Hello,

We supply house builders and DIY stores. We need a passage lever set for hall and closet doors: a lever on each side, square roses, and a tubular spring latch in the door's edge, with no lock. We expect to sell 200,000 sets a year at a middle price. It lives indoors in the dry and needs a bright finish that stands daily wiping.

It goes into doors that are already bored: 35 to 45 mm thick, 54 mm cross bore, 25.4 mm edge bore, backset 60 or 70 mm, and a 25.4 x 57 mm recess with two 4 mm wood screws 41.3 mm apart. One box must suit both backsets and both left- and right-hung doors, and a householder should fit it with simple hand tools. We supply the strike and the wood screws. The roses must hide the mark of a 60 mm round plate. Nobody standing in the hall should see a screw.

The levers may be 150 mm long and stand 65 mm out from the door, with at least 20 mm of finger room behind the grip. They must rest level. Turning one up or down by at most 75 degrees should open the door, with at most 20 N near its end, and it must still open by hand when someone leans on the door with 200 N. The bolt should stand out at least 10 mm, come in to within 1 mm of flush, and press in with 10 N or less. The set should weigh under 1 kg.

It must last 200,000 openings, as residential grade 3 asks. Allow for 20 Nm on a lever at the end of its turn, 8 Nm when a warped door pinches the bolt, a 200 N pull on the grip, and a 500 N sideways knock on the bolt.

We press, die cast, machine, weld and plate in house. Mouldings, forgings, sintered and turned parts, extrusions, springs and standard hardware come from suppliers nearby.

Regards

---

**Twelve millimetres of bolt out of a 25.4 mm hole**

The edge bore sets the hardest limit, so I start there. The bolt must stand out at least 10 mm. If a cam on the spindle drew all of that in over a comfortable 45 degrees, its mean arm would be 10/0.785 = 12.7 mm. That is the whole radius of the bore, with nothing left for a case. A second lever or a gear would multiply the motion, but it adds pivots in a space 8 mm thick. The brief allows 75 degrees, so I take 65 and a throw of 12 mm: 12/1.134 = 10.6 mm of arm, which fits. The cam has two ears pointing at the bolt, one for turning down and one for lifting. Each hooks a tooth on a sliding retractor, whose T-head pulls the bolt.

The case is 23.5 mm high and 10 mm thick, of 1 mm sheet. Its worst corner, the top of a side wall 11.75 mm up and 4 mm off the middle, needs a circle of 2 x √(11.75² + 4²) = 24.8 mm. A case 24 mm high would need 25.3 mm, and scatter in the bends could use up the 0.1 mm left. The ears swing out of the case through gaps in its sides, into the 54 mm cross bore.

**A latch for each backset**

One latch for both would have to change its length or move its cam. A telescoping tube needs a lockable joint both in the tube and in the link to the bolt. A cam that slides 10 mm in the case, with two pairs of teeth on the retractor, is simpler, but its step is shorter than the throw. At 70 mm the front teeth would pass over the ears as the door closes. If a clogged strike then held the bolt 3.7 to 9 mm in, they would lock the lever, which could shut a child in a closet. So the box holds two latches: better a latch thrown away than a lever that locks.

They differ only in case, cover and retractor, which come from the same dies with a few punches switched. The cam turns in plain holes, 10 mm further in on the 70 mm latch, whose retractor has no front teeth. On the 60 mm latch the rear teeth stay behind the ears and do nothing. The retractor's fork runs 1 mm past the cam's centre at the long backset, so the cam's shoulder is supported in both.

**Levers that rest level**

A die-cast zinc lever with its grip cored from below comes to about 170 g, and its weight turns the spindle with about 0.06 Nm. A machined brass lever with a solid grip would be 35.5 cm³ x 8.5 = 300 g, and the pair would take the set over 1 kg.

The bolt spring could return the levers too. Holding both with a margin of 1.5 would take 1.5 x 0.12 Nm / 15.5 mm = 12 N on the bolt, even with the cam's longest arm (9.4 + 9.4 x tan 33°, where an ear first meets its tooth), and the brief allows 10 N. So each rose gets its own torsion spring, and the bolt spring can be light: 2.7 N with the bolt out and 7.7 N with it in (0.42 N/mm from 31.5 mm free, 25 mm fitted).

The return spring is 1.6 mm wire, four turns on a 26.6 mm mean diameter, which gives 0.198 Nm per radian. Coiled 62 degrees short and wound up in fitting, it starts at 0.21 Nm, over three times the lever's moment. Its two legs squeeze a lug on the rose and, beside it, a tab that turns with the lever. Lug and tab are equally wide but for the lug's slight draft, so the lever comes back to practically one position from either side.

**Keeping a strong hand off the thin parts**

If the latch were the end stop, 20 Nm would put 20/0.0106 = 1,900 N on one tooth of 1.2 mm sheet. I stop the lever in the rose instead. A 2.5 mm steel stop plate is keyed to the drive sleeve, and its two ears meet the screw bosses at 65 degrees, about 16 mm from the axis: some 600 N each.

That makes the rose a structural piece. A pressed cover over a steel mounting plate would also work, but it adds two plates per set. A zinc casting gives the show face, spring boss, lug, stops and bearing bore in one piece. It is 66 mm square, 3 mm more than the old mark on each side.

The outer rose has two posts, 38 mm apart, that pass through the latch case (on the 70 mm latch only the front one does, and the rear one stands just behind it) and take M4 x 35 screws from the inside. They keep the roses from turning and hold the latch in place, and the hall side shows no screw. Three fins centre each rose in the bore. There is none above, because the spring's tab swings there.

The 57 mm spindle floats between the two sleeves and takes up the door's thickness. On a 45 mm door the sleeves stand 26 mm apart, so with the spindle pushed fully to one side, 57 - 26 - 21.5 = 9.5 mm stays in the other. Screw thread there is 38.2 + 35 - 65 = 8.2 mm. On a 35 mm door the spindle has 16 + 2 x 21.5 - 57 = 2 mm to spare, and the screws reach 18.2 mm into 21 mm of thread.

At the door's edge, a 500 N knock 4 mm outside the faceplate tips the bolt. A bolt guided only by the plate would twist out of line, so prongs carry its guidance back to 19 mm. The plate then takes about 625 N and the prongs 125 N.

**Making it**

At 200,000 sets a year, tooling for castings and pressings pays.

- Roses, levers, drive sleeves and bolt are die-cast zinc. They need draft, even walls and cored undersides. All but the sleeves are chromed. Rose bores are reamed and the sleeves' journals turned.
- The bush is moulded acetal, so zinc does not run on zinc.
- Case, cover, retractor, stop plate, backing plate and faceplate come from progressive dies. Retractor and stop plate are case hardened.
- The barrel is rolled from strip and seam welded. The cam is sintered, since it is one outline with steps. The spindle is sawn from drawn square bar.
- Set screws, through screws, wave washers and circlips are bought; the bolt spring and return springs are coiled to drawing. One 2.5 mm hex key fits both kinds of screw.

The latch is built up on the cover: bolt spring, cam, then bolt and retractor together. The case closes over them and its tangs are staked. Backing plate and barrel go on from the front, the barrel is dented behind the case's lugs, and the faceplate is staked on.

Each rose takes its bush and greased sleeve from the front, then spring, wave washer, stop plate and circlip from behind. The outer lever goes on at the factory. On the door come latch, spindle, outer half, inner half, screws and inner lever. For a door hung the other way the latch turns over and the levers change places.

**Check against the brief**

*Fit.* Doors of 35 to 45 mm: met, with the engagements above. Edge bore: met, with 0.6 mm to spare on the diameter. Cross bore: met; the nearest moving piece, the spring's tab, clears it by 1.2 mm. Both backsets: met, with a latch for each. Both hands and simple tools: met. Recess: met in width, height and screws; plates and staked collars need 2.9 mm of depth, which the brief doesn't give and the buyer must confirm. Plates of its nominal size would have no clearance, and a tight recess would need easing, so both are 0.3 mm narrower and the faceplate is 0.3 mm shorter. Old mark hidden: met. No screws seen from the hall: met, as the set screw is under the hub.

*Levers.* 133 mm long, 55.5 mm out from the door, 25.5 mm behind the grip at its tightest, over the rose: met. Level rest: met by the preload. Turn: 65 degrees, met. Hand force: springs 0.88 Nm, bolt 0.08 Nm and lifted weight 0.05 Nm, over 110 mm, make about 9 N before friction: met. With 200 N on the door I allow 100 N of bolt drag, which brings it to about 20 N before cam friction; to be tested. Opening once the grease has gone: missed. The cam's flank would lock at a friction of about 0.5, as its push leans up to 37° outward: 37° + 2 x arctan 0.5 = 90°. Dry steel can pass that and shut someone in, so the flank must face its tooth more squarely. The angle has to be worked out, and may cost some of the 10 degrees of turn left, or of the 2 mm of throw to spare.

*Bolt.* 12 mm out and 7.7 N to press in: met. It ends an estimated 0.2 to 0.7 mm proud, the worst on a 45 mm door: met, but only with the lever right on its stop. A case 0.5 mm higher would gain only (1² - 0.7²) / (2 x 5) = 0.05 mm, as the tooth's outer edge ends within 1 mm of the deepest point of the flank's 5 mm hollow. The new flank will need this sum again.

*Mass.* About 850 g with one latch and 950 g with both: met, to be checked on the scales. With 3.5 mm floors in the roses and smaller coring in the grips, the box would come to about 1,010 g. The floors are therefore 2.5 mm thick, and the coring is 12 mm wide and 9.1 mm deep. *Price:* not costed, and the second latch adds to it. *Finish and 200,000 openings:* to be tested.

*Loads.* All to be tested. That the stops bear 20 Nm isn't shown: some 600 N pushes on each boss about 12 mm above its 2.5 mm floor, which is stressed (3.5/2.5)² = 2 times as hard as one of 3.5 mm. Boss and floor have to be worked out before release, and the test must watch them. A pinched bolt at 8 Nm puts about 8/0.0094 = 850 N on a tooth, whose inner edge is 9.4 mm off the middle. At 20 Nm with the bolt jammed, the retractor's rail may take a set. The strength of tooth and rail must still be calculated. The 200 N pull is near the limit: I estimate that the bush's flange reaches acetal's limit for a lasting load at about 240 N, which needs a full sum before release. The rose's floor, taken as a round plate held at its rim, sees about 2 x 12,000 / (33 x 2.5²) = 116 N/mm², some half of zinc's yield. But between the corner of the bush's recess and the edge of the spring's seat only 1.7 mm is left, and there it sees about 116 x (2.5/1.7)² = 250 N/mm², about the yield itself. The seat must grow from 28 to 32 mm across, so that the full 2.5 mm carries the pull. The 500 N knock stays open, as the usual margin of 1.5 is missing at the barrel's flare and under the prongs: the barrel's 0.8 mm wall must be made thicker, and both places worked out again.

*Weak spot I accept.* The bush's press fit grips only near its flange, but the sleeve's shoulder traps it.

The model that follows shows the set with its 60 mm latch. It doesn't have the squarer flank, the wider spring seat or the thicker barrel yet, and all three hold up its release, as do the sums still to be made.

design.py (build123d, millimetres) builds the pieces and their assembly, and ends with product, the parts list, where each made piece names the folder of its shop programs. Its other words: bodies: what moves as one, the first standing still; joins: how the copies of a body hold; joints: a tree, each at 0 in the pose drawn; flexible: thin and springy; stops: copies that meet at the end of a range; followers: pushed along until they touch; springs: their two ends; order: each copy with the way it comes from, and how far; show: about six seconds of the product at work; stands: false if it is held, hung or bolted down; mounted: what a wall, door or bench holds; window: a spring in windows of both bodies; yearly: how many are made in a year; spec: the ratings, loads, sizes and flows of such a product.

FILE: design.py
import functools
import math

from build123d import *


# The door (54 cross bore, 25.4 edge bore)
DOOR_T = 35  # 35 to 45
BACKSET = 60  # 60 or 70, with a latch for each
SHORT_BACKSET, BACKSET_STEP = 60, 10
TURN = 65  # of the lever, up and down
THROW = 12

# Roses; on roses, levers and what they carry, z points away from the door and is 0 at the rose's face
ROSE_W, ROSE_D, ROSE_R, ROSE_FLOOR, ROSE_RIM = 66, 10, 2, 2.5, 1.4
RECESS_D, RECESS_DEEP, RECESS_SLOPE = 26.8, 1, 1.5
MARK_D, MARK_H, CORNER_MARK, INNER_MARK = 6.4, 0.2, 25.5, 8  # ejector pads
RIM_LUG_W, RIM_LUG_T, RIM_LUG_TEETH = 9, 1.2, 6
PAD_D, PAD_H = 28, 1.3  # seat that holds the return spring's leg off the floor
BORE_D, ARBOR_D, ARBOR_Z = 20, 22.6, -12.3
POST_X, POST_D, POST_Z, POST_CHAMFER = 19, 7, -38.2, 0.5
BOSS_FROM, BOSS_TO, BOSS_END, BOSS_Z, BOSS_DRAFT = 15, 20.4, 23, -15.3, 0.5  # screw bosses, whose flanks stop the lever
RIB_T, RIB_Z = 2.2, -9.5
PILOT_FROM, PILOT_TO, PILOT_T, PILOT_Z = 22, 26.6, 2.4, -13  # fins that centre the rose in the 54 cross bore
LUG_FROM, LUG_TO = 16.5, 20  # spring lug
SCREW_D, SCREW_L, SCREW_HEAD_D, SCREW_HOLE_D = 4, 35, 9, 4.5  # ISO 10642 M4
POST_DRILL_D, POST_DRILL_DEEP, POST_TAP_DEEP = 3.3, 24, 21

# Lever
LEVER_L, HUB_D, HUB_L = 133, 25, 43
HUB_AF, HUB_FLAT_SLOPE = 22.2, 3
GRIP_H, GRIP_W, GRIP_CROWN, GRIP_FRONT, TIP_CROWN = 11.6, 20, 1.6, 45.5, 0.4
SWEEP_FROM, SWEEP_TO = 11, 21  # the hub's face sweeps out to the grip's crest
SOCKET_DEEP = 39
HOLLOWS, HOLLOW_FROM, HOLLOW_W, HOLLOW_DEEP, HOLLOW_RIB = 3, 13.5, 12, 9.1, 2.5  # coring under the grip
SET_SCREW_D, SET_SCREW_L, SET_SCREW_TIP, SET_SCREW_Z = 5, 6, 3.8, 11  # ISO 4026 M5 under the hub

# Drive sleeve, bush and spindle
PEG_D, PEG_AF, PEG_L, PEG_PLAY, PEG_DRAFT = 19.4, 14, 26, 0.15, 1
PEG_CORE_L, PEG_CORE_W, PEG_CORE_DEEP = 10.5, 5, 22
JOURNAL_D, JOURNAL_CHAMFER, SLEEVE_END = 17.9, 0.4, -19.5
SQUARE, SQUARE_DEEP = 8.1, 21.5  # for the spindle, in sleeve and cam
KEY_WIDE, KEY_NARROW, KEY_R, KEY_ROOM = 4.6, 3.2, 5.9, 0.3
BUSH_D, BUSH_BORE, BUSH_L, BUSH_LAND, BUSH_FLANGE_D, BUSH_FLANGE_T = BORE_D + 0.08, JOURNAL_D + 0.1, 11, 2.8, 26.4, RECESS_DEEP
SPINDLE_AF, SPINDLE_R, SPINDLE_L = 8, 0.6, 57  # 8 mm square spindle
DIMPLE_D, DIMPLE_DEEP = 5.1, 1.2
PEG_FLAT = PEG_AF / 2 - SET_SCREW_Z * math.tan(math.radians(PEG_DRAFT))  # under the set screw

# Return spring, stop plate and retaining parts
COIL_WIRE, COIL_R, COIL_TURNS, COIL_PITCH, COIL_BEND_R, COIL_PRELOAD = 1.6, 13.3, 4, 1.8, 2.7, 62
COIL_Z = -ROSE_FLOOR - PAD_H - COIL_WIRE / 2 - COIL_TURNS * COIL_PITCH
LEG_L, LEG_LEAN = 11, 20  # both legs lean toward the coil's middle, well in from the ends of lug and tab
TAB_W, TAB_ROOT, TAB_H = 2 * COIL_BEND_R - COIL_WIRE, 19.2, 10.5
STOP_T, STOP_BEND_R, STOP_W, STOP_HOLE_D, EAR_W, EAR_L = 2.5, 4, 27.6, 18.1, 8, 18.5
WASHER_D, WASHER_HOLE_D, WASHER_T, WASHER_H = 23, 18.2, 0.2, 0.7  # wave washer at its working height; 1.6 high when free
STOP_Z = ARBOR_Z - WASHER_H - STOP_T
GROOVE_D, GROOVE_W, GROOVE_Z = 17, 1.3, STOP_Z + 0.1  # for a DIN 471 18 x 1.2 circlip
CLIP_T, CLIP_LUG, CLIP_BACK, CLIP_HOLE, CLIP_LUG_W, CLIP_GAP = 1.2, 3.9, 2.4, 2, 4, 3.6

# Latch front; z points into the door and is 0 at the faceplate's face
FACE_W, FACE_H, FACE_T, FACE_R = 25.1, 56.7, 1.2, 0.6  # 0.3 less than the 25.4 x 57 recess
FACE_PITCH, FACE_HOLE_D, FACE_SINK_D = 41.3, 5, 7.8  # 4 mm countersunk wood screws
COLLAR_D, COLLAR_HEAD_D, COLLAR_HEAD_H = 7, 7.8, 0.5
BACK_H, BACK_R, BACK_T, BACK_HOLE_D = 53, 6, 1.2, 22.1
BARREL_D, BARREL_T, BARREL_END, FLARE = 22, 0.8, 33, 0.5
DENT_Z, DENT_FLOOR_L, DENT_L, DENT_DEEP, DENT_ANGLE, DENT_SPAN = 22, 4, 7, 1.4, 39, 28
BOLT_D, BOLT_FLAT, BOLT_PLAY = 19, 6.3, 0.15
BEVEL_CREST, BEVEL_FOOT, BEVEL_EDGE_R = 10.2, 8.6, 0.4
BOLT_HEAD_D, BOLT_END = BARREL_D - 2 * (BARREL_T + BOLT_PLAY), 8.2  # as free as the nose, so that the faceplate bears the strike's load
SKIRT_END, SKIRT_R, SKIRT_WIDE, SKIRT_NARROW = 19, 7.9, 10, 6.4  # prongs that guide the bolt and pass between dents and lugs
POCKET_D, POCKET_Z = 6, 0
CORE_X, CORE_W, CORE_H, CORE_Z = -0.6, 3.2, 13, -7  # coring of the bolt
SPRING_WIRE, SPRING_D, SPRING_COILS, SPRING_FREE = 0.5, 5.4, 13, 31.5

# Latch case; x runs into the door and is 0 at the spindle with the short backset
CASE_T, CASE_H, CASE_GAP, CASE_END, BEND_R = 1, 23.5, 8, 25, 0.6
CASE_EDGE = CASE_H / 2 - CASE_T - BEND_R  # where the lips begin to bend
CASE_SHOULDER = BARREL_END - SHORT_BACKSET
CASE_LUG_X = DENT_Z - SHORT_BACKSET
CASE_LUG_IN, CASE_LUG_OUT, CASE_LUG_H, CASE_LUG_LOW = 4, 7.4, 5, 2.8
WALL_FROM, WALL_TO = -20.3, -12.5  # where the case's lips rise to the cover
LIP_FROM, LIP_TO, RELIEF_W, RELIEF_DEEP = -9.5, 16.8, 1.2, 0.6
TAIL_FROM, TAIL_TO, TAIL_H, TAIL_END_H = LIP_TO + RELIEF_W, 23.2, 22.5, 14  # set in, so that the staked tangs pass the 25.4 edge bore
TAIL_EDGE = TAIL_H / 2 - CASE_T - BEND_R
TANG_X, TANG_W, TANG_HEAD_W, TANG_HEAD_H = (TAIL_FROM + TAIL_TO) / 2, 2.4, 3.8, 0.6
POST_HOLE_D = 7.6
CAM_X = BACKSET - SHORT_BACKSET  # the latch for the long backset has its cam further in
SEAT_X, FINGER_W, FINGER_L = -35, 3.6, 11
SPRING_Y = (CASE_GAP + CASE_T) / 2
SPRING_L = SHORT_BACKSET + SEAT_X - POCKET_Z
TRAVEL = DENT_Z - CASE_T - BOLT_END  # until the bolt meets the case's lugs; the lever is stopped before that

# Retractor and cam; z is 0 at the middle of the case
PLAY, SLOT_PLAY = 0.15, 0.25  # in the case; in the bolt's T-slot and round the cam
RETRACTOR_T, RETRACTOR_H, RETRACTOR_Z = 1.2, CASE_H - 2 * (CASE_T + PLAY), 0.05 - CASE_GAP / 2
RETRACTOR_EDGE = RETRACTOR_H / 2 - RETRACTOR_T - BEND_R
NECK_W, NECK_L, T_HEAD_W, T_HEAD_L = 6, 2.5, 11, 2.8
RAIL_FROM, RAIL_H = -26.5, 3  # the retractor's bent-up edges
TOOTH_X, TOOTH_W, TOOTH_H, TOOTH_R = -9.4, 4.2, 7, 0.3  # an ear draws the tooth's front edge
RETRACTOR_END = TOOTH_X + BACKSET_STEP + TOOTH_W
FORK_END = BACKSET_STEP + 1  # the fork runs on flat past the rails, and bears the cam's shoulder at the long backset too
CAM_HUB_D, CAM_D, CAM_END_PLAY = 14.3, 17.4, 0.1
CAM_SEAT_D, CAM_L = CAM_HUB_D + 0.2, CASE_GAP + 2 * CASE_T
CAM_LOW, CAM_HIGH = RETRACTOR_Z + RETRACTOR_T + CAM_END_PLAY, CASE_GAP / 2 - CAM_END_PLAY  # its shoulders
CAM_EAR_T, CAM_EAR_Z = 2.7, RETRACTOR_Z + RAIL_H + SLOT_PLAY
CASE_LIP, COVER_LIP = RAIL_H, CASE_GAP / 2 - CAM_EAR_Z - CAM_EAR_T - SLOT_PLAY  # the ears swing out between the lips
# Corners of an ear: root, hollow flank, hook (low enough for the teeth to pass over it in assembly), toe, heel, crotch
CAM_EAR = [(-4, 6, 0), (-8.4, 6.7, 5), (-10.3, 9.25, 0.5), (-12.6, 8.6, 0.8), (-12, 4.2, 3), (-8.5, 0, 1.5)]

AXIS_Z = ROSE_W / 2
FACE_Y = DOOR_T / 2 + ROSE_D
BOTTOM = (Align.CENTER, Align.CENTER, Align.MIN)
TOP = (Align.CENTER, Align.CENTER, Align.MAX)


def tan(degrees):
    return math.tan(math.radians(degrees))


def mirrored(half):
    """The corners (x, y, radius) of a whole outline, from those on the +y side."""
    return half + [(x, -y, r) for x, y, r in reversed(half) if y]


def outline(corners):
    """A face from corners (x, y, radius)."""
    with BuildSketch() as sketch:
        Polygon(*[(x, y) for x, y, _ in corners], align=None)
        for x, y, r in corners:
            if r:
                fillet(sketch.vertices().sort_by_distance((x, y, 0))[0], r)
    return sketch.sketch


def flange(t, r, height):
    """Section of a flange that leaves a sheet's edge at the origin toward +x and bends up to a height."""
    with BuildSketch() as section:
        Rectangle(r + t, height, align=Align.MIN)
        fillet(section.vertices().group_by(Axis.X)[-1].sort_by(Axis.Y)[0], r + t - 0.01)
        with Locations((-r - t, t)):
            RectangleRounded(2 * r + t, height + 2 * r, r, align=Align.MIN, mode=Mode.SUBTRACT)
    return section.sketch


def peg_section(play):
    with BuildSketch() as section:
        Circle((PEG_D + play) / 2)
        Rectangle(2 * PEG_D, PEG_AF + play, mode=Mode.INTERSECT)
    return section.sketch


@functools.cache
def make_outer_lever():
    tip = LEVER_L - HUB_D / 2
    back = GRIP_FRONT - GRIP_W
    pitch = (tip - 1 - HOLLOW_FROM) / HOLLOWS
    with BuildPart() as lever:
        with BuildSketch(Plane.YZ) as section:  # grip
            with BuildLine():
                front_arc = ThreePointArc((GRIP_H / 2, GRIP_FRONT - GRIP_CROWN), (0, GRIP_FRONT), (-GRIP_H / 2, GRIP_FRONT - GRIP_CROWN))
                back_arc = ThreePointArc((-GRIP_H / 2, back + GRIP_CROWN), (0, back), (GRIP_H / 2, back + GRIP_CROWN))
                Line(front_arc @ 1, back_arc @ 0)
                Line(back_arc @ 1, front_arc @ 0)
            make_face()
            fillet(section.vertices(), 0.8)
        extrude(amount=tip + 1)
        with BuildSketch():  # crowned tip
            with BuildLine():
                crown = SagittaArc((tip - 4 * TIP_CROWN, GRIP_H), (tip - 4 * TIP_CROWN, -GRIP_H), 4 * TIP_CROWN)
                Polyline(crown @ 1, (LEVER_L, -GRIP_H), (LEVER_L, GRIP_H), crown @ 0)
            make_face()
        extrude(amount=GRIP_FRONT + 1, mode=Mode.SUBTRACT)
        fillet(lever.faces().sort_by(Axis.X)[-1].edges(), 0.6)
        Cylinder(HUB_D / 2, GRIP_FRONT, align=BOTTOM)
        chamfer(lever.edges().sort_by(Axis.Z)[0], 0.3)
        with BuildSketch(Plane.XZ):  # face of the hub
            with BuildLine():
                Polyline((SWEEP_TO, GRIP_FRONT), (SWEEP_TO + 2, GRIP_FRONT + 1), (-HUB_D, GRIP_FRONT + 1), (-HUB_D, HUB_L), (SWEEP_FROM, HUB_L))
                TangentArc((SWEEP_FROM, HUB_L), (SWEEP_TO, GRIP_FRONT), tangent=(1, 0))
            make_face()
        extrude(amount=HUB_D, both=True, mode=Mode.SUBTRACT)
        with BuildSketch(Plane.YZ):  # flats that run out along the hub
            Polygon((HUB_AF / 2, HUB_L), (HUB_AF / 2 + HUB_L * tan(HUB_FLAT_SLOPE), 0), (HUB_D, 0), (HUB_D, HUB_L), align=None)
            mirror(about=Plane.YZ)
        extrude(amount=HUB_D, both=True, mode=Mode.SUBTRACT)
        with BuildPart(mode=Mode.SUBTRACT) as hollows:
            with BuildSketch(Plane.XZ.offset(GRIP_H / 2)), Locations((HOLLOW_FROM, GRIP_FRONT - GRIP_W / 2)):
                with GridLocations(pitch, 0, HOLLOWS, 1, align=Align.MIN):
                    RectangleRounded(pitch - HOLLOW_RIB, HOLLOW_W, 3, align=(Align.MIN, Align.CENTER))
            extrude(amount=-HOLLOW_DEEP, taper=2)
            fillet(hollows.edges().group_by(Axis.Y)[-1], 1.5)
        underside = lever.faces().filter_by(Plane.XZ).sort_by(Axis.Y)[0]
        fillet([edge for rim in underside.inner_wires() for edge in rim.edges()], 0.5)
        with BuildPart(mode=Mode.SUBTRACT) as socket:
            extrude(peg_section(PEG_PLAY), SOCKET_DEEP, taper=PEG_DRAFT)
            fillet(socket.edges().group_by(Axis.Z)[-1], 1)
        with Locations(Plane.XZ.offset(HUB_D / 2)), Locations((0, SET_SCREW_Z)):
            Hole(SET_SCREW_D / 2, HUB_D / 2)
    return lever.part


def make_inner_lever():
    """The other hand; for a door that is hung the other way, the two levers change places."""
    return make_outer_lever().mirror(Plane.YZ)


@functools.cache
def rose_shell():
    """What both roses have in common."""
    inside = ROSE_W - 2 * ROSE_RIM
    with BuildPart() as rose:
        with BuildSketch(Plane.XY.offset(-ROSE_D)):
            RectangleRounded(ROSE_W, ROSE_W, ROSE_R)
        extrude(amount=ROSE_D, taper=1)
        fillet(rose.edges().group_by(Axis.Z)[-1], 0.6)
        with BuildPart(mode=Mode.SUBTRACT) as hollow:
            with BuildSketch(Plane.XY.offset(-ROSE_D)):
                RectangleRounded(inside, inside, ROSE_R)
            extrude(amount=ROSE_D - ROSE_FLOOR, taper=2)
            fillet(hollow.edges().group_by(Axis.Z)[-1], 0.6)
        with BuildSketch(Plane.XY.offset(-ROSE_D)):  # serrated lug under the top rim
            with Locations((0, ROSE_W / 2 - 1)):
                Trapezoid(RIM_LUG_W + 1, RIM_LUG_T + ROSE_RIM - 1, 55, rotation=180, align=(Align.CENTER, Align.MIN))
        extrude(amount=ROSE_D - ROSE_FLOOR + 0.5, taper=-2)
        with BuildSketch(Plane.XY.offset(-ROSE_D)):
            with Locations((0, inside / 2 - RIM_LUG_T)), GridLocations(1.2, 0, RIM_LUG_TEETH, 1):
                Rectangle(0.5, 0.5, rotation=45)
        extrude(amount=2.5, mode=Mode.SUBTRACT)
        arbor_h = -ARBOR_Z - ROSE_FLOOR
        with BuildSketch(Plane.XY.offset(ARBOR_Z)):  # arbor of the return spring
            Circle(ARBOR_D / 2)
        extrude(amount=arbor_h, taper=-1)
        with BuildSketch(Plane.XY.offset(ARBOR_Z)), Locations((0, (LUG_FROM + LUG_TO) / 2)):  # lug between its legs
            RectangleRounded(TAB_W - 2 * arbor_h * tan(BOSS_DRAFT), LUG_TO - LUG_FROM, 0.5)
        extrude(amount=arbor_h, taper=-BOSS_DRAFT)
        flank = (EAR_W / 2 + STOP_T * tan(BOSS_DRAFT)) / math.sin(math.radians(TURN))
        with BuildSketch(Plane.XY.offset(BOSS_Z)):  # screw bosses; at the end of the turn each ear of the stop plate lies on a flank
            add(outline(mirrored([(x, x / tan(TURN) - flank, r) for x, r in ((BOSS_FROM, 0.6), (BOSS_TO, 1.5))] + [(BOSS_END, RIB_T, 2)])))
            mirror(about=Plane.YZ)
        extrude(amount=-BOSS_Z - ROSE_FLOOR, taper=-BOSS_DRAFT)
        floor = rose.faces().filter_by(Plane.XY).sort_by(SortBy.AREA)[-2]
        fillet([edge for root in floor.inner_wires() for edge in root.edges()], 0.6)
        with BuildSketch(Plane.XY.offset(RIB_Z)):  # ribs from the bosses to the rim
            with PolarLocations(POST_X, 2):
                Rectangle(ROSE_W / 2 - POST_X - 1, RIB_T, align=(Align.MIN, Align.CENTER))
        extrude(amount=-RIB_Z - ROSE_FLOOR, taper=-2)
        with BuildSketch(Plane.XY.offset(PILOT_Z)):  # pilots at both sides and below
            with PolarLocations((PILOT_FROM + PILOT_TO) / 2, 3, start_angle=180, angular_range=270):
                RectangleRounded(PILOT_TO - PILOT_FROM, PILOT_T, 1)
        extrude(amount=-PILOT_Z - ROSE_FLOOR, taper=-2)
        with Locations((0, 0, -ROSE_FLOOR)):  # spring seat and ejector pads
            Cylinder(PAD_D / 2, PAD_H, align=TOP)
            with GridLocations(2 * CORNER_MARK, 2 * CORNER_MARK, 2, 2):
                Cylinder(MARK_D / 2, MARK_H, align=TOP)
            with Locations((-POST_X, INNER_MARK), (POST_X, INNER_MARK)):
                Cylinder(MARK_D / 2, MARK_H, align=TOP)
        with BuildSketch(Plane.XZ):  # bore and recess for the bush
            rim = (RECESS_D - BORE_D) / 2 * tan(RECESS_SLOPE) - RECESS_DEEP
            Polygon((0, 0), (0, ARBOR_Z), (BORE_D / 2, ARBOR_Z), (BORE_D / 2, -RECESS_DEEP), (RECESS_D / 2, rim), (RECESS_D / 2, 0), align=None)
        revolve(mode=Mode.SUBTRACT)
    return rose.part


def make_outer_rose():
    with BuildPart() as rose:
        add(rose_shell())
        with BuildSketch(Plane.XY.offset(POST_Z)):
            with GridLocations(2 * POST_X, 0, 2, 1):
                Circle(POST_D / 2)
        extrude(amount=BOSS_Z - POST_Z, taper=-0.5)
        chamfer(rose.edges().group_by(Axis.Z)[0], POST_CHAMFER)
        with Locations(*[Location((x, 0, POST_Z), (180, 0, 0)) for x in (-POST_X, POST_X)]):
            Hole(SCREW_D / 2, POST_TAP_DEEP)
            Hole(POST_DRILL_D / 2, POST_DRILL_DEEP)
            with Locations((0, 0, -POST_DRILL_DEEP)):  # the drill's point
                Cone(0, POST_DRILL_D / 2, 0.3 * POST_DRILL_D, align=TOP, mode=Mode.SUBTRACT)
    return rose.part


def make_inner_rose():
    with BuildPart() as rose:
        add(rose_shell())
        with GridLocations(2 * POST_X, 0, 2, 1):
            CounterSinkHole(SCREW_HOLE_D / 2, SCREW_HEAD_D / 2, counter_sink_angle=90)
    return rose.part


def make_bush():
    """Pressed into the rose, where the sleeve's shoulder traps its flange; seat and bore are drafted the same way, so the wall stays even."""
    outer, inner, flange_r = BUSH_D / 2, BUSH_BORE / 2, BUSH_FLANGE_D / 2
    with BuildPart() as bush:
        with BuildSketch(Plane.XZ):
            Polygon((flange_r, BUSH_FLANGE_T), (inner + (BUSH_FLANGE_T + BUSH_L - BUSH_LAND) * tan(0.6), BUSH_FLANGE_T), (inner, BUSH_LAND - BUSH_L), (inner, -BUSH_L),
                    (outer - BUSH_L * tan(0.6), -BUSH_L), (outer, 0), (flange_r, (flange_r - outer) * tan(RECESS_SLOPE)), align=None)
        revolve()
    return bush.part


def keys(radius, angle):
    """Two wide keys along the angle and two narrow ones across it, so that the lever can only go on level."""
    with BuildSketch() as sketch:
        for turn, width in ((0, KEY_WIDE), (90, KEY_NARROW)):
            with PolarLocations(radius, 2, start_angle=angle + turn):
                RectangleRounded(KEY_R, width, 0.4, align=(Align.MIN, Align.CENTER))
    return sketch.sketch


def key_slots():
    """Tapered slots in the sleeve's end, in which the stop plate's keys wedge without play."""
    floor = STOP_Z + STOP_T + KEY_ROOM
    with BuildPart() as slots:
        with BuildSketch(Plane.XY.offset(floor)):
            add(keys(KEY_R - KEY_ROOM, 90))
        extrude(amount=SLEEVE_END - floor, taper=-0.8)
    return slots.part

def make_drive_sleeve():
    with BuildPart() as sleeve:
        extrude(peg_section(0), PEG_L, taper=PEG_DRAFT)
        Cylinder(JOURNAL_D / 2, -SLEEVE_END, align=TOP)
        chamfer(sleeve.edges().sort_by(Axis.Z)[0], JOURNAL_CHAMFER)
        with BuildSketch(Plane.XY.offset(GROOVE_Z)):
            Circle(JOURNAL_D)
            Circle(GROOVE_D / 2, mode=Mode.SUBTRACT)
        extrude(amount=-GROOVE_W, mode=Mode.SUBTRACT)
        with BuildSketch(Plane.XY.offset(SLEEVE_END + SQUARE_DEEP)):  # socket for the spindle
            RectangleRounded(SQUARE, SQUARE, SPINDLE_R)
        extrude(amount=-SQUARE_DEEP, taper=-0.6, mode=Mode.SUBTRACT)
        add(key_slots(), mode=Mode.SUBTRACT)
        with BuildPart(mode=Mode.SUBTRACT) as core:
            with BuildSketch(Plane.XY.offset(PEG_L)):
                SlotOverall(PEG_CORE_L, PEG_CORE_W)
            extrude(amount=-PEG_CORE_DEEP, taper=1.5)
            fillet(core.edges().group_by(Axis.Z)[0], 0.8)
        with BuildPart(mode=Mode.SUBTRACT):  # a seat for the set screw in each flat
            with BuildSketch(Plane.XZ.offset(PEG_FLAT - DIMPLE_DEEP)), Locations((0, SET_SCREW_Z)):
                Circle(DIMPLE_D / 2)
            extrude(amount=2 * DIMPLE_DEEP, taper=-5)
            mirror(about=Plane.XZ)
    return sleeve.part

def leg_point(side, out):
    """A point on a leg of the return spring, so far out from the coil; side 1 is the leg that starts further from the rose's face."""
    lean = math.radians(side * LEG_LEAN)
    return Vector(side * COIL_BEND_R, COIL_R + out * math.cos(lean), (side < 0) * COIL_TURNS * COIL_PITCH + out * math.sin(lean))


def make_return_spring():
    coil = Helix(COIL_PITCH, COIL_TURNS * COIL_PITCH, COIL_R).rotate(Axis.Z, 90)
    with BuildPart() as spring:
        with BuildLine() as path:
            add(coil)
            for side, end in ((1, 0), (-1, 1)):
                leg = Line(leg_point(side, COIL_BEND_R), leg_point(side, COIL_BEND_R + LEG_L))
                TangentArc(coil @ end, leg @ 0, tangent=(side, 0, 0))
        with BuildSketch(Plane(leg @ 1, x_dir=(1, 0, 0), z_dir=leg % 1)):
            Circle(COIL_WIRE / 2)
        sweep(path=path.wire(), is_frenet=True)
    return spring.part


def stop_plate_edge():
    """Corners from the ear at -x to the ear at +x, which carries the spring's tab."""
    side = STOP_W / 2
    quarter = [(7.6, side, 9.5), (side - 0.5, EAR_W / 2, 2), (EAR_L, EAR_W / 2, 1)]
    return [(-x, y, r) for x, y, r in reversed(quarter)] + quarter + [(EAR_L, TAB_W / 2, 0.6)]


def keyed_hole():
    with BuildSketch() as hole:
        Circle(STOP_HOLE_D / 2)
        add(keys(KEY_R, 0), mode=Mode.SUBTRACT)
    return hole.sketch


def make_stop_plate():
    with BuildPart() as plate:
        with BuildSketch():
            add(outline(mirrored(stop_plate_edge() + [(TAB_ROOT, TAB_W / 2, 0)])))
            add(keyed_hole(), mode=Mode.SUBTRACT)
        extrude(amount=STOP_T)
        with BuildSketch(Plane.XZ), Locations((TAB_ROOT, 0)):
            add(flange(STOP_T, STOP_BEND_R, TAB_H))
        extrude(amount=TAB_W / 2, both=True)
    return plate.part


def make_spindle():
    with BuildPart() as spindle:
        with BuildSketch():
            RectangleRounded(SPINDLE_AF, SPINDLE_AF, SPINDLE_R)
        extrude(amount=SPINDLE_L / 2, both=True)
    return spindle.part


def bolt_section(play):
    with BuildSketch() as section:
        Circle(BOLT_D / 2 + play)
        with Locations((BOLT_FLAT + play, 0)):
            Rectangle(BOLT_D, BOLT_D, align=(Align.MIN, Align.CENTER), mode=Mode.SUBTRACT)
        fillet(section.vertices().filter_by(lambda v: abs(v.X - BOLT_FLAT - play) < 0.01), 1 + play)
    return section.sketch


def make_faceplate():
    behind = FACE_T + BACK_T
    with BuildPart() as plate:
        with BuildSketch():
            RectangleRounded(FACE_W, FACE_H, FACE_R)
            add(bolt_section(BOLT_PLAY), mode=Mode.SUBTRACT)
        extrude(amount=FACE_T)
        with GridLocations(0, FACE_PITCH, 1, 2):  # collars, staked over the backing plate
            Cylinder(COLLAR_D / 2, behind, align=BOTTOM)
            with Locations((0, 0, behind)):
                Cylinder(COLLAR_HEAD_D / 2, COLLAR_HEAD_H, align=BOTTOM)
            with Locations(Rotation(X=180)):
                CounterSinkHole(FACE_HOLE_D / 2, FACE_SINK_D / 2, counter_sink_angle=90)
    return plate.part


def make_backing_plate():
    with BuildPart() as plate:
        with BuildSketch():
            RectangleRounded(FACE_W, BACK_H, BACK_R)
            with GridLocations(0, FACE_PITCH, 1, 2):
                Circle(COLLAR_D / 2, mode=Mode.SUBTRACT)
        extrude(amount=BACK_T)
        with Locations(Rotation(X=180)):
            CounterSinkHole(BACK_HOLE_D / 2, BARREL_D / 2 + FLARE, counter_sink_angle=90)
    return plate.part


def make_barrel():
    outer, inner = BARREL_D / 2, BARREL_D / 2 - BARREL_T
    with BuildPart() as barrel:
        with BuildSketch(Plane.XZ):
            Polygon((inner + FLARE, FACE_T), (outer + FLARE, FACE_T), (outer, FACE_T + FLARE), (outer, BARREL_END), (inner, BARREL_END), (inner, FACE_T + FLARE), align=None)
        revolve()
        for angle in (DENT_ANGLE, 180 - DENT_ANGLE, 180 + DENT_ANGLE, -DENT_ANGLE):  # dents that lock the case in
            plane = Plane.XZ.rotated((0, 0, angle - DENT_SPAN / 2))
            with BuildSketch(plane), Locations((inner - 1, DENT_Z)):
                Rectangle(BARREL_T + 2, DENT_L, align=Align.MIN)
            revolve(revolution_arc=DENT_SPAN, mode=Mode.SUBTRACT)
            wall = [(-DENT_DEEP, DENT_Z), (-DENT_DEEP, DENT_Z + DENT_FLOOR_L), (0, DENT_Z + DENT_L)]
            with BuildSketch(plane):
                Polygon(*[(outer + r, z) for r, z in wall], *[(inner + r, z) for r, z in reversed(wall)], align=None)
            revolve(revolution_arc=DENT_SPAN)
    return barrel.part


def make_bolt():
    length = SKIRT_END - FACE_T
    with BuildPart() as bolt:
        with BuildSketch(Plane.XY.offset(BOLT_END)):  # prongs above, below and on the bevel's side
            for angle, width in ((90, SKIRT_WIDE), (180, SKIRT_NARROW), (270, SKIRT_WIDE)):
                with PolarLocations(SKIRT_R, 1, start_angle=angle):
                    RectangleRounded(BOLT_D / 4, width, 0.5, align=(Align.MIN, Align.CENTER))
        extrude(amount=SKIRT_END - BOLT_END, taper=1)
        with Locations((0, 0, FACE_T)):  # head, round with the prongs
            Cylinder(BOLT_HEAD_D, BOLT_END - FACE_T, align=BOTTOM)
            Cone(BOLT_HEAD_D / 2, BOLT_HEAD_D / 2 - length * tan(0.5), length, align=BOTTOM, mode=Mode.INTERSECT)
        with BuildSketch(Plane.XY.offset(FACE_T)):
            add(bolt_section(0))
        extrude(amount=-THROW - FACE_T, taper=0.6)
        with BuildSketch(Plane.XZ):  # bevel
            with BuildLine():
                bevel = ThreePointArc((-BEVEL_FOOT, 0), (0, -BEVEL_CREST), (BOLT_FLAT, -THROW))
                Polyline(bevel @ 1, (BOLT_FLAT, -THROW - 1), (-BOLT_D, -THROW - 1), (-BOLT_D, FACE_T), (-BOLT_D / 2 - 0.1, FACE_T), bevel @ 0)
            make_face()
        extrude(amount=BOLT_D, both=True, mode=Mode.SUBTRACT)
        fillet(bolt.faces().sort_by(Axis.Z)[0].edges(), BEVEL_EDGE_R)
        with BuildSketch(Plane.XY.offset(POCKET_Z)), Locations((-SPRING_Y, 0)):
            Circle(POCKET_D / 2)
        extrude(amount=BOLT_END - POCKET_Z, taper=-2, mode=Mode.SUBTRACT)
        with BuildSketch(Plane.XY.offset(BOLT_END)), Locations((CORE_X, 0)):
            RectangleRounded(CORE_W, CORE_H, 1.4)
        extrude(amount=CORE_Z - BOLT_END, taper=1.5, mode=Mode.SUBTRACT)
        fillet(bolt.edges().filter_by_position(Axis.Z, CORE_Z, CORE_Z), 0.6)
        with BuildSketch(Plane.YZ.offset(CASE_GAP / 2 - RETRACTOR_T - SLOT_PLAY)), Locations((0, BOLT_END - NECK_L)):  # T-slot
            Rectangle(NECK_W + 2 * SLOT_PLAY, 2 * NECK_L, align=(Align.CENTER, Align.MIN))
            Rectangle(T_HEAD_W + 2 * SLOT_PLAY, T_HEAD_L + 2 * SLOT_PLAY, align=(Align.CENTER, Align.MAX))
        extrude(amount=BOLT_D / 2, taper=-2.2, mode=Mode.SUBTRACT)
    return bolt.part


def make_bolt_spring():
    with BuildPart() as spring:
        Cylinder(SPRING_D / 2, SPRING_L, align=BOTTOM)
        Hole(SPRING_D / 2 - SPRING_WIRE)
    return spring.part


def retractor_front():
    """Corners of the T-head and tongue."""
    neck = BOLT_END - SHORT_BACKSET - NECK_L
    return [(neck - T_HEAD_L, T_HEAD_W / 2, 0.6), (neck, T_HEAD_W / 2, 0.6), (neck, NECK_W / 2, 0), (neck + 4, NECK_W / 2, 2), (neck + 17, RETRACTOR_EDGE, 2)]


def retractor_fork():
    """Corners of a tine's end, and of the gap in which the cam's hub stands."""
    half = CAM_HUB_D / 2 + SLOT_PLAY
    corner = half * tan(22.5)
    return [(FORK_END, RETRACTOR_EDGE, 0.6), (FORK_END, half, 0.6), (-TRAVEL - corner, half, 4), (-TRAVEL - half, corner, 0)]


def teeth(low, high):
    """Corners of a rail's upper edge; at the long backset a front tooth could lock the lever, so it is left off."""
    back, second = TOOTH_X + TOOTH_W, TOOTH_X + BACKSET_STEP
    front = [] if CAM_X else [(TOOTH_X, low), (TOOTH_X, high), (back, high), (back, low)]
    corners = [*front, (second, low), (second, high), (RETRACTOR_END, high)]
    return [(RAIL_FROM, low, 0), *[(x, z, TOOTH_R) for x, z in corners]]


def flanges(t, start, end, edge, height):
    """A flange on both long edges of a sheet that lies on z = 0."""
    with BuildPart() as pair:
        with BuildSketch(Plane.YZ.offset(start)):
            with Locations((edge, 0)):
                add(flange(t, BEND_R, height))
            mirror(about=Plane.YZ)
        extrude(amount=end - start)
    return pair.part


def make_retractor():
    """A channel, forked round the cam; the lips of case and cover back its teeth at root and tip."""
    bent = RETRACTOR_T + BEND_R
    with BuildPart() as retractor:
        with BuildSketch():
            add(outline(mirrored(retractor_front() + retractor_fork())))
            SlotCenterPoint((0, 0), (-POST_X - TRAVEL, 0), POST_HOLE_D, mode=Mode.SUBTRACT)
        extrude(amount=RETRACTOR_T)
        add(flanges(RETRACTOR_T, RAIL_FROM, RETRACTOR_END, RETRACTOR_EDGE, RAIL_H))
        with BuildPart():
            with BuildSketch(Plane.XZ.offset(RETRACTOR_H / 2)):
                add(outline(teeth(RAIL_H, TOOTH_H) + [(RETRACTOR_END, bent, 0), (RAIL_FROM, bent, 0)]))
            extrude(amount=RETRACTOR_T, dir=(0, 1, 0))
            mirror(about=Plane.XZ)
    return retractor.part


def case_side(corners):
    """A side of the case: its plate, the hole that bears the cam, and the two lugs that the barrel's dents hold."""
    root = CASE_LUG_X + BEND_R
    with BuildPart() as side:
        with BuildSketch():
            add(outline(mirrored(corners)))
            with Locations((CAM_X - POST_X, 0), (CAM_X + POST_X, 0)):
                Circle(POST_HOLE_D / 2, mode=Mode.SUBTRACT)
            with Locations((CAM_X, 0)):
                Circle(CAM_SEAT_D / 2, mode=Mode.SUBTRACT)
        extrude(amount=CASE_T)
        with BuildPart() as lugs:
            with BuildSketch(Plane((root, 0, CASE_T), x_dir=(-1, 0, 0), z_dir=(0, -1, 0))):
                add(flange(CASE_T, BEND_R, CASE_LUG_H))
            extrude(amount=CASE_LUG_OUT, both=True)
            with BuildSketch(Plane((root, 0, CASE_T), x_dir=(0, -1, 0), z_dir=(1, 0, 0))):
                Polygon((CASE_LUG_IN, 0), (CASE_LUG_OUT, 0), (CASE_LUG_OUT, CASE_LUG_LOW), (CASE_LUG_IN + 0.5, CASE_LUG_H), (CASE_LUG_IN, CASE_LUG_H), align=None)
                mirror(about=Plane.YZ)
            extrude(amount=-2 * CASE_T, mode=Mode.INTERSECT)
    return side.part


def lug_roots():
    root = CASE_LUG_X + BEND_R
    return [(SEAT_X, CASE_LUG_IN, 0.5), (root, CASE_LUG_IN, 0), (root, CASE_LUG_OUT, 0), (CASE_SHOULDER, CASE_LUG_OUT, 0)]


def relief(start, before, after):
    """Corners of a notch beside a bend, between edges at two heights."""
    floor = TAIL_EDGE - RELIEF_DEEP
    return [(start, before, 0), (start, floor, 0.5), (start + RELIEF_W, floor, 0.5), (start + RELIEF_W, after, 0)]


def tail_end(height):
    """Corners of the rear end, cut back to clear the 54 cross bore."""
    return [(TAIL_TO, height, 0), (CASE_END, TAIL_END_H / 2, 2)]


def make_case():
    """Its lips back the retractor's rails, and the cam's ears swing out over them."""
    wall = CASE_T + CASE_GAP
    with BuildPart() as case:
        add(case_side(lug_roots() + [(CASE_SHOULDER, CASE_EDGE, 0)] + relief(LIP_TO, CASE_EDGE, TAIL_EDGE) + tail_end(TAIL_EDGE)))
        add(flanges(CASE_T, CASE_SHOULDER, LIP_TO, CASE_EDGE, CASE_T + CASE_LIP))
        add(flanges(CASE_T, WALL_FROM, WALL_TO, CASE_EDGE, wall))
        add(flanges(CASE_T, TAIL_FROM, TAIL_TO, TAIL_EDGE, wall))
        with Locations((TANG_X, 0, wall)), GridLocations(0, TAIL_H - CASE_T, 1, 2):  # tangs, staked over the cover
            Box(TANG_W, CASE_T, CASE_T, align=BOTTOM)
        with BuildSketch(Plane.XY.offset(wall + CASE_T)), Locations((TANG_X, 0)), GridLocations(0, TAIL_H - CASE_T, 1, 2):
            Rectangle(TANG_HEAD_W, CASE_T)
        extrude(amount=TANG_HEAD_H, taper=20)
    return case.part


def cover_front():
    """Corners of the finger that carries the bolt spring."""
    return [(SEAT_X - FINGER_L, FINGER_W / 2, 1.5), (SEAT_X, FINGER_W / 2, 0)]


def cover_edge(lip):
    """Corners of the long edge, with the lip at that height and a notch for the tang."""
    top, floor, half = TAIL_H / 2, TAIL_H / 2 - CASE_T - 0.05, TANG_W / 2 + 0.05
    notch = [(TANG_X - half, top, 0), (TANG_X - half, floor, 0), (TANG_X + half, floor, 0), (TANG_X + half, top, 0)]
    return [(CASE_SHOULDER, top, 0.5), *relief(LIP_FROM - RELIEF_W, top, lip), *relief(LIP_TO, lip, top), *notch, *tail_end(top)]


def make_case_cover():
    """Its lips back the tips of the retractor's teeth."""
    with BuildPart() as cover:
        add(case_side(cover_front() + lug_roots() + cover_edge(CASE_EDGE)))
        add(flanges(CASE_T, LIP_FROM, LIP_TO, CASE_EDGE, CASE_T + COVER_LIP))
    return cover.part


def make_cam():
    with BuildPart() as cam:
        with BuildSketch(Plane.XY.offset(CAM_EAR_Z)):
            add(outline(mirrored(CAM_EAR)))
        extrude(amount=CAM_EAR_T, dir=(0, 0, 1))
        with Locations((0, 0, CAM_LOW)):
            Cylinder(CAM_D / 2, CAM_HIGH - CAM_LOW, align=BOTTOM)
        Cylinder(CAM_HUB_D / 2, CAM_L)  # hubs in case and cover
        with BuildSketch():
            RectangleRounded(SQUARE, SQUARE, SPINDLE_R)
        extrude(amount=CAM_L, both=True, mode=Mode.SUBTRACT)
    return cam.part


def wave(radius):
    """An edge of the wave washer, with three crests."""
    height = (WASHER_H - WASHER_T) / 2
    turns = [math.radians(degrees) for degrees in range(0, 360, 10)]
    return Edge.make_spline([(radius * math.cos(a), radius * math.sin(a), height + height * math.cos(3 * a)) for a in turns], periodic=True)


def make_washer():
    with BuildPart() as washer:
        extrude(Face.make_surface_from_curves(wave(WASHER_HOLE_D / 2), wave(WASHER_D / 2)), WASHER_T, dir=(0, 0, 1))
    return washer.part


def make_circlip():
    inner, across = GROOVE_D / 2, (CLIP_GAP + CLIP_LUG_W) / 2
    down = math.sqrt((inner + CLIP_LUG - CLIP_HOLE) ** 2 - across**2)
    with BuildPart() as ring:
        with BuildSketch() as flat:
            with Locations((0, 0.2 * CLIP_BACK)):
                Circle(inner + 0.8 * CLIP_BACK)
            with Locations((-across, -0.6 * inner), (across, -0.6 * inner)):
                Rectangle(CLIP_LUG_W, inner + CLIP_LUG, align=(Align.CENTER, Align.MAX))
            Circle(inner + CLIP_LUG, mode=Mode.INTERSECT)
            Circle(inner, mode=Mode.SUBTRACT)
            Rectangle(CLIP_GAP, inner + 2 * CLIP_LUG, align=(Align.CENTER, Align.MAX), mode=Mode.SUBTRACT)
            fillet(flat.vertices(), 0.15 * CLIP_BACK)
            with Locations((-across, -down), (across, -down)):
                Circle(CLIP_HOLE / 2, mode=Mode.SUBTRACT)
        extrude(amount=CLIP_T)
    return ring.part


def make_through_screw():
    head = (SCREW_HEAD_D - SCREW_D) / 2
    with BuildPart() as screw:
        Cylinder(SCREW_D / 2, SCREW_L, align=TOP)
        chamfer(screw.edges().sort_by(Axis.Z)[0], 0.4)
        Cone(SCREW_D / 2, SCREW_HEAD_D / 2, head, align=TOP)
        with BuildSketch():
            RegularPolygon(1.25, 6, major_radius=False)
        extrude(amount=-1.8, mode=Mode.SUBTRACT)
    return screw.part


def make_set_screw():
    with BuildPart() as screw:
        Cylinder(SET_SCREW_D / 2, SET_SCREW_L, align=TOP)
        chamfer(screw.edges().sort_by(Axis.Z)[0], (SET_SCREW_D - SET_SCREW_TIP) / 2)
        with BuildSketch():
            RegularPolygon(1.25, 6, major_radius=False)
        extrude(amount=-2.3, mode=Mode.SUBTRACT)
    return screw.part

if __name__ == "__main__":
    outer = Location((0, -FACE_Y, AXIS_Z), (90, 0, 0))
    inner = Location((0, FACE_Y, AXIS_Z), (90, 180, 0))
    sides = (outer, inner)
    edge = Plane.YZ.offset(-BACKSET).location * Pos(0, AXIS_Z)
    middle = Location((0, 0, AXIS_Z), (90, 0, 0))
    case = middle * Pos(SHORT_BACKSET - BACKSET, 0)
    screw_top = PEG_FLAT - DIMPLE_DEEP + SET_SCREW_L
    sleeve, bush, spring, stop_plate = make_drive_sleeve(), make_bush(), make_return_spring(), make_stop_plate()
    washer, circlip, through_screw, set_screw = make_washer(), make_circlip(), make_through_screw(), make_set_screw()
    assembly = Compound(children=[
        outer * make_outer_rose(),  # Outer rose-1
        inner * make_inner_rose(),  # Inner rose-1
        outer * make_outer_lever(),  # Outer lever-1
        inner * make_inner_lever(),  # Inner lever-1
        *[place * Location((0, -screw_top, SET_SCREW_Z), (90, 0, 0)) * set_screw for place in sides],  # Set screw
        *[place * sleeve for place in sides],  # Drive sleeve
        *[place * Pos(Z=-RECESS_DEEP) * bush for place in sides],  # Bush
        *[place * Pos(Z=COIL_Z) * spring for place in sides],  # Return spring
        *[place * Location((0, 0, STOP_Z), (0, 0, 90)) * stop_plate for place in sides],  # Stop plate
        *[place * Pos(Z=STOP_Z + STOP_T) * washer for place in sides],  # Washer
        *[place * Pos(Z=STOP_Z - CLIP_T) * circlip for place in sides],  # Circlip
        *[inner * Pos(X=x) * through_screw for x in (-POST_X, POST_X)],  # Through screw
        middle * make_spindle(),  # Spindle-1
        edge * make_faceplate(),  # Faceplate-1
        edge * Pos(Z=FACE_T) * make_backing_plate(),  # Backing plate-1
        edge * make_barrel(),  # Barrel-1
        edge * make_bolt(),  # Bolt-1
        edge * Pos(-SPRING_Y, 0, POCKET_Z) * make_bolt_spring(),  # Bolt spring-1
        case * Pos(Z=RETRACTOR_Z) * make_retractor(),  # Retractor-1
        case * Pos(Z=-CASE_GAP / 2 - CASE_T) * make_case(),  # Case-1
        case * Location((0, 0, CASE_GAP / 2 + CASE_T), (180, 0, 0)) * make_case_cover(),  # Case cover-1
        middle * make_cam(),  # Cam-1
    ])


def made(folder, material, finish, **more):
    return {"folder": folder, "material": material, "finish": finish, **more}


def trim(n, rose, way):
    """Order of assembly of one rose; way is the y of its face's direction."""
    front, back = {"from": [0, way, 0], "travel": 35}, {"from": [0, -way, 0], "travel": 45}
    behind = [f"Return spring-{n}", f"Washer-{n}", f"Stop plate-{n}", f"Circlip-{n}"]
    return [{"put": [rose]}, {"put": [f"Bush-{n}"], **front}, {"put": [f"Drive sleeve-{n}"], **front}, *[{"put": [copy], **back} for copy in behind]]


def leg_tip(side, way):
    """Tip of a return spring's leg, in the product."""
    tip = leg_point(side, COIL_BEND_R + LEG_L)
    return [-way * tip.X, way * (FACE_Y + COIL_Z + tip.Z), AXIS_Z + tip.Y]


YELLOW_ZINC, UNPOLISHED = "#d9bd62 zinc steel", "#6e6058 nickel"
product = {
    "name": "Passage lever set with square roses",
    "yearly": 200000,
    "pieces": {
        "Outer rose": made("outer_rose", "zinc", "chrome", inside=UNPOLISHED),
        "Inner rose": made("inner_rose", "zinc", "chrome", inside=UNPOLISHED),
        "Outer lever": made("outer_lever", "zinc", "chrome"),
        "Inner lever": made("inner_lever", "zinc", "chrome"),
        "Drive sleeve": made("drive_sleeve", "zinc", "zinc"),
        "Bush": made("bush", "acetal (POM)", "black plastic"),
        "Return spring": made("return_spring", "spring steel", "steel"),
        "Stop plate": made("stop_plate", "structural steel S355", "zinc steel"),
        "Spindle": made("spindle", "steel C45", "zinc steel"),
        "Faceplate": made("faceplate", "stainless steel 304", "polished stainless steel", set=True),
        "Backing plate": made("backing_plate", "steel DC01", "zinc steel"),
        "Barrel": made("barrel", "steel DC01", YELLOW_ZINC, set=True),
        "Bolt": made("bolt", "zinc", "chrome"),
        "Bolt spring": made("bolt_spring", "spring steel", "steel"),
        "Retractor": made("retractor", "steel DC01", "zinc steel"),
        "Case": made("case", "steel DC01", "zinc steel", set=True),
        "Case cover": made("case_cover", "steel DC01", "zinc steel"),
        "Cam": made("cam", "sintered steel", "blackened steel"),
        # Both kinds of screw come with a thread-locking patch, which their standard names leave out
        "Set screw": {"bought": f"ISO4026 M{SET_SCREW_D}x{SET_SCREW_L}"},
        "Through screw": {"bought": f"ISO10642 M{SCREW_D}x{SCREW_L}", "finish": "chrome"},
        "Washer": {"bought": "wave spring washer 18 x 23 x 0.2, for 18 mm shaft, 14 N", "material": "spring steel", "finish": "bright steel", "grams": 0.25, "flexible": True},
        "Circlip": {"bought": "shaft circlip DIN 471 18 x 1.2, groove 17 x 1.3", "material": "spring steel", "finish": "blackened spring steel", "grams": 1.1, "flexible": True},
    },
    "bodies": {
        "door": ["Outer rose-1", "Inner rose-1", "Faceplate-1"],
        # The square drive loses 2 degrees each way (3 on a 45 door) and the washers are free to turn; all move as one here
        "levers": ["Outer lever-1", "Inner lever-1", "Spindle-1", "Cam-1", *[f"{name}-{n}" for name in ("Set screw", "Drive sleeve", "Washer", "Stop plate", "Circlip") for n in (1, 2)]],
        "bolt": ["Bolt-1", "Retractor-1"],
    },
    "joins": [
        ["Case-1", "Case cover-1", "stake"],
        ["Barrel-1", "Case-1", "stake"],
        ["Barrel-1", "Case cover-1", "stake"],
        ["Barrel-1", "Backing plate-1", "stake"],  # flared into the countersink, where the faceplate traps it
        ["Faceplate-1", "Backing plate-1", "stake"],
        ["Bush-1", "Outer rose-1", "press"],
        ["Bush-2", "Inner rose-1", "press"],
        *[[f"Circlip-{n}", f"Drive sleeve-{n}", "snap"] for n in (1, 2)],
    ],
    # Backset is set by the choice of latch and door thickness by the door: they are sizes here, and no joints
    "joints": [
        {"name": "lever", "type": "hinge", "on": "door", "moves": "levers", "at": [0, 0, AXIS_Z], "axis": [0, 1, 0], "range": [-TURN, TURN]},
        {"name": "bolt", "type": "slide", "on": "door", "moves": "bolt", "at": [-BACKSET, 0, AXIS_Z], "axis": [1, 0, 0], "range": [0, TRAVEL]},
    ],
    "stops": [
        *[{"joint": "lever", "at": at, "between": pair} for at in (-TURN, TURN) for pair in (["Stop plate-1", "Outer rose-1"], ["Stop plate-2", "Inner rose-1"])],
        {"joint": "bolt", "at": 0, "between": ["Bolt-1", "Faceplate-1"]},
        {"joint": "bolt", "at": TRAVEL, "between": ["Bolt-1", "Case cover-1"]},
    ],
    "followers": [{"joint": "bolt", "between": ["Retractor-1", "Cam-1"], "toward": -1}],
    "springs": [
        {"copy": "Bolt spring-1", "from": ["bolt", [POCKET_Z - BACKSET, -SPRING_Y, AXIS_Z]], "to": ["door", [POCKET_Z + SPRING_L - BACKSET, -SPRING_Y, AXIS_Z]]},
        *[{"copy": f"Return spring-{n}", "from": ["door", leg_tip(1, way)], "to": ["levers", leg_tip(-1, way)], "window": True} for n, way in ((1, -1), (2, 1))],
    ],
    # Cam, retractor, bolt, bushes, wave washers and return springs are greased as they go in
    "order": [
        {"put": ["Case cover-1"]},
        {"put": ["Bolt spring-1"], "from": [-1, 0, 0], "travel": 15},
        {"put": ["Cam-1"], "from": [0, 1, 0], "travel": 15},
        {"group": "bolt", "steps": [{"put": ["Bolt-1"]}, {"put": ["Retractor-1"], "from": [0, 1, 0], "travel": 15}]},
        {"put": ["@bolt"], "from": [-1, 0, 0], "travel": 60},
        {"put": ["Case-1"], "from": [0, 1, 0], "travel": 15},
        {"group": "barrel", "steps": [{"put": ["Backing plate-1"]}, {"put": ["Barrel-1"], "from": [-1, 0, 0], "travel": 35}]},
        {"put": ["@barrel"], "from": [-1, 0, 0], "travel": 50},
        {"put": ["Faceplate-1"], "from": [-1, 0, 0], "travel": 20},
        {"put": ["Spindle-1"], "from": [0, -1, 0], "travel": 45},
        {"group": "outside", "steps": [*trim(1, "Outer rose-1", -1), {"put": ["Outer lever-1"], "from": [0, -1, 0], "travel": 30}, {"put": ["Set screw-1"], "from": [0, 0, -1], "travel": 10}]},
        {"put": ["@outside"], "from": [0, -1, 0], "travel": 45},
        {"group": "inside", "steps": trim(2, "Inner rose-1", 1)},
        {"put": ["@inside"], "from": [0, 1, 0], "travel": 30},
        {"put": ["Through screw-1", "Through screw-2"], "from": [0, 1, 0], "travel": 65},
        {"put": ["Inner lever-1"], "from": [0, 1, 0], "travel": 30},
        {"put": ["Set screw-2"], "from": [0, 0, -1], "travel": 10},
    ],
    "show": [
        {"move": {"lever": TURN}, "seconds": 1.6},
        {"move": {"lever": 0}, "seconds": 1.2},
        {"move": {"lever": -TURN}, "seconds": 1.6},
        {"move": {"lever": 0}, "seconds": 1.2},
    ],
    "spec": {
        "work": [{"drive": "lever", "by": "hand", "out": "bolt", "travel": THROW, "newtons": 100}],  # the bolt's drag with 200 N on the door
        "loads": [
            {"joint": "lever", "newton_metres": 20},
            {"on": "Outer lever-1", "newtons": 200, "way": [0, -1, 0], "at": [60, -FACE_Y - GRIP_FRONT + GRIP_W / 2, AXIS_Z]},
            {"on": "Bolt-1", "newtons": 500, "way": [0, -1, 0], "at": [-BACKSET - 4, BOLT_FLAT, AXIS_Z]},  # the strike, at a knock on the shut door
        ],
        "grams": 850,
    },
    "stands": False,
    "mounted": ["Outer rose-1", "Inner rose-1", "Faceplate-1"],  # the through screws clamp the roses' rims on the door, which lies between them
}
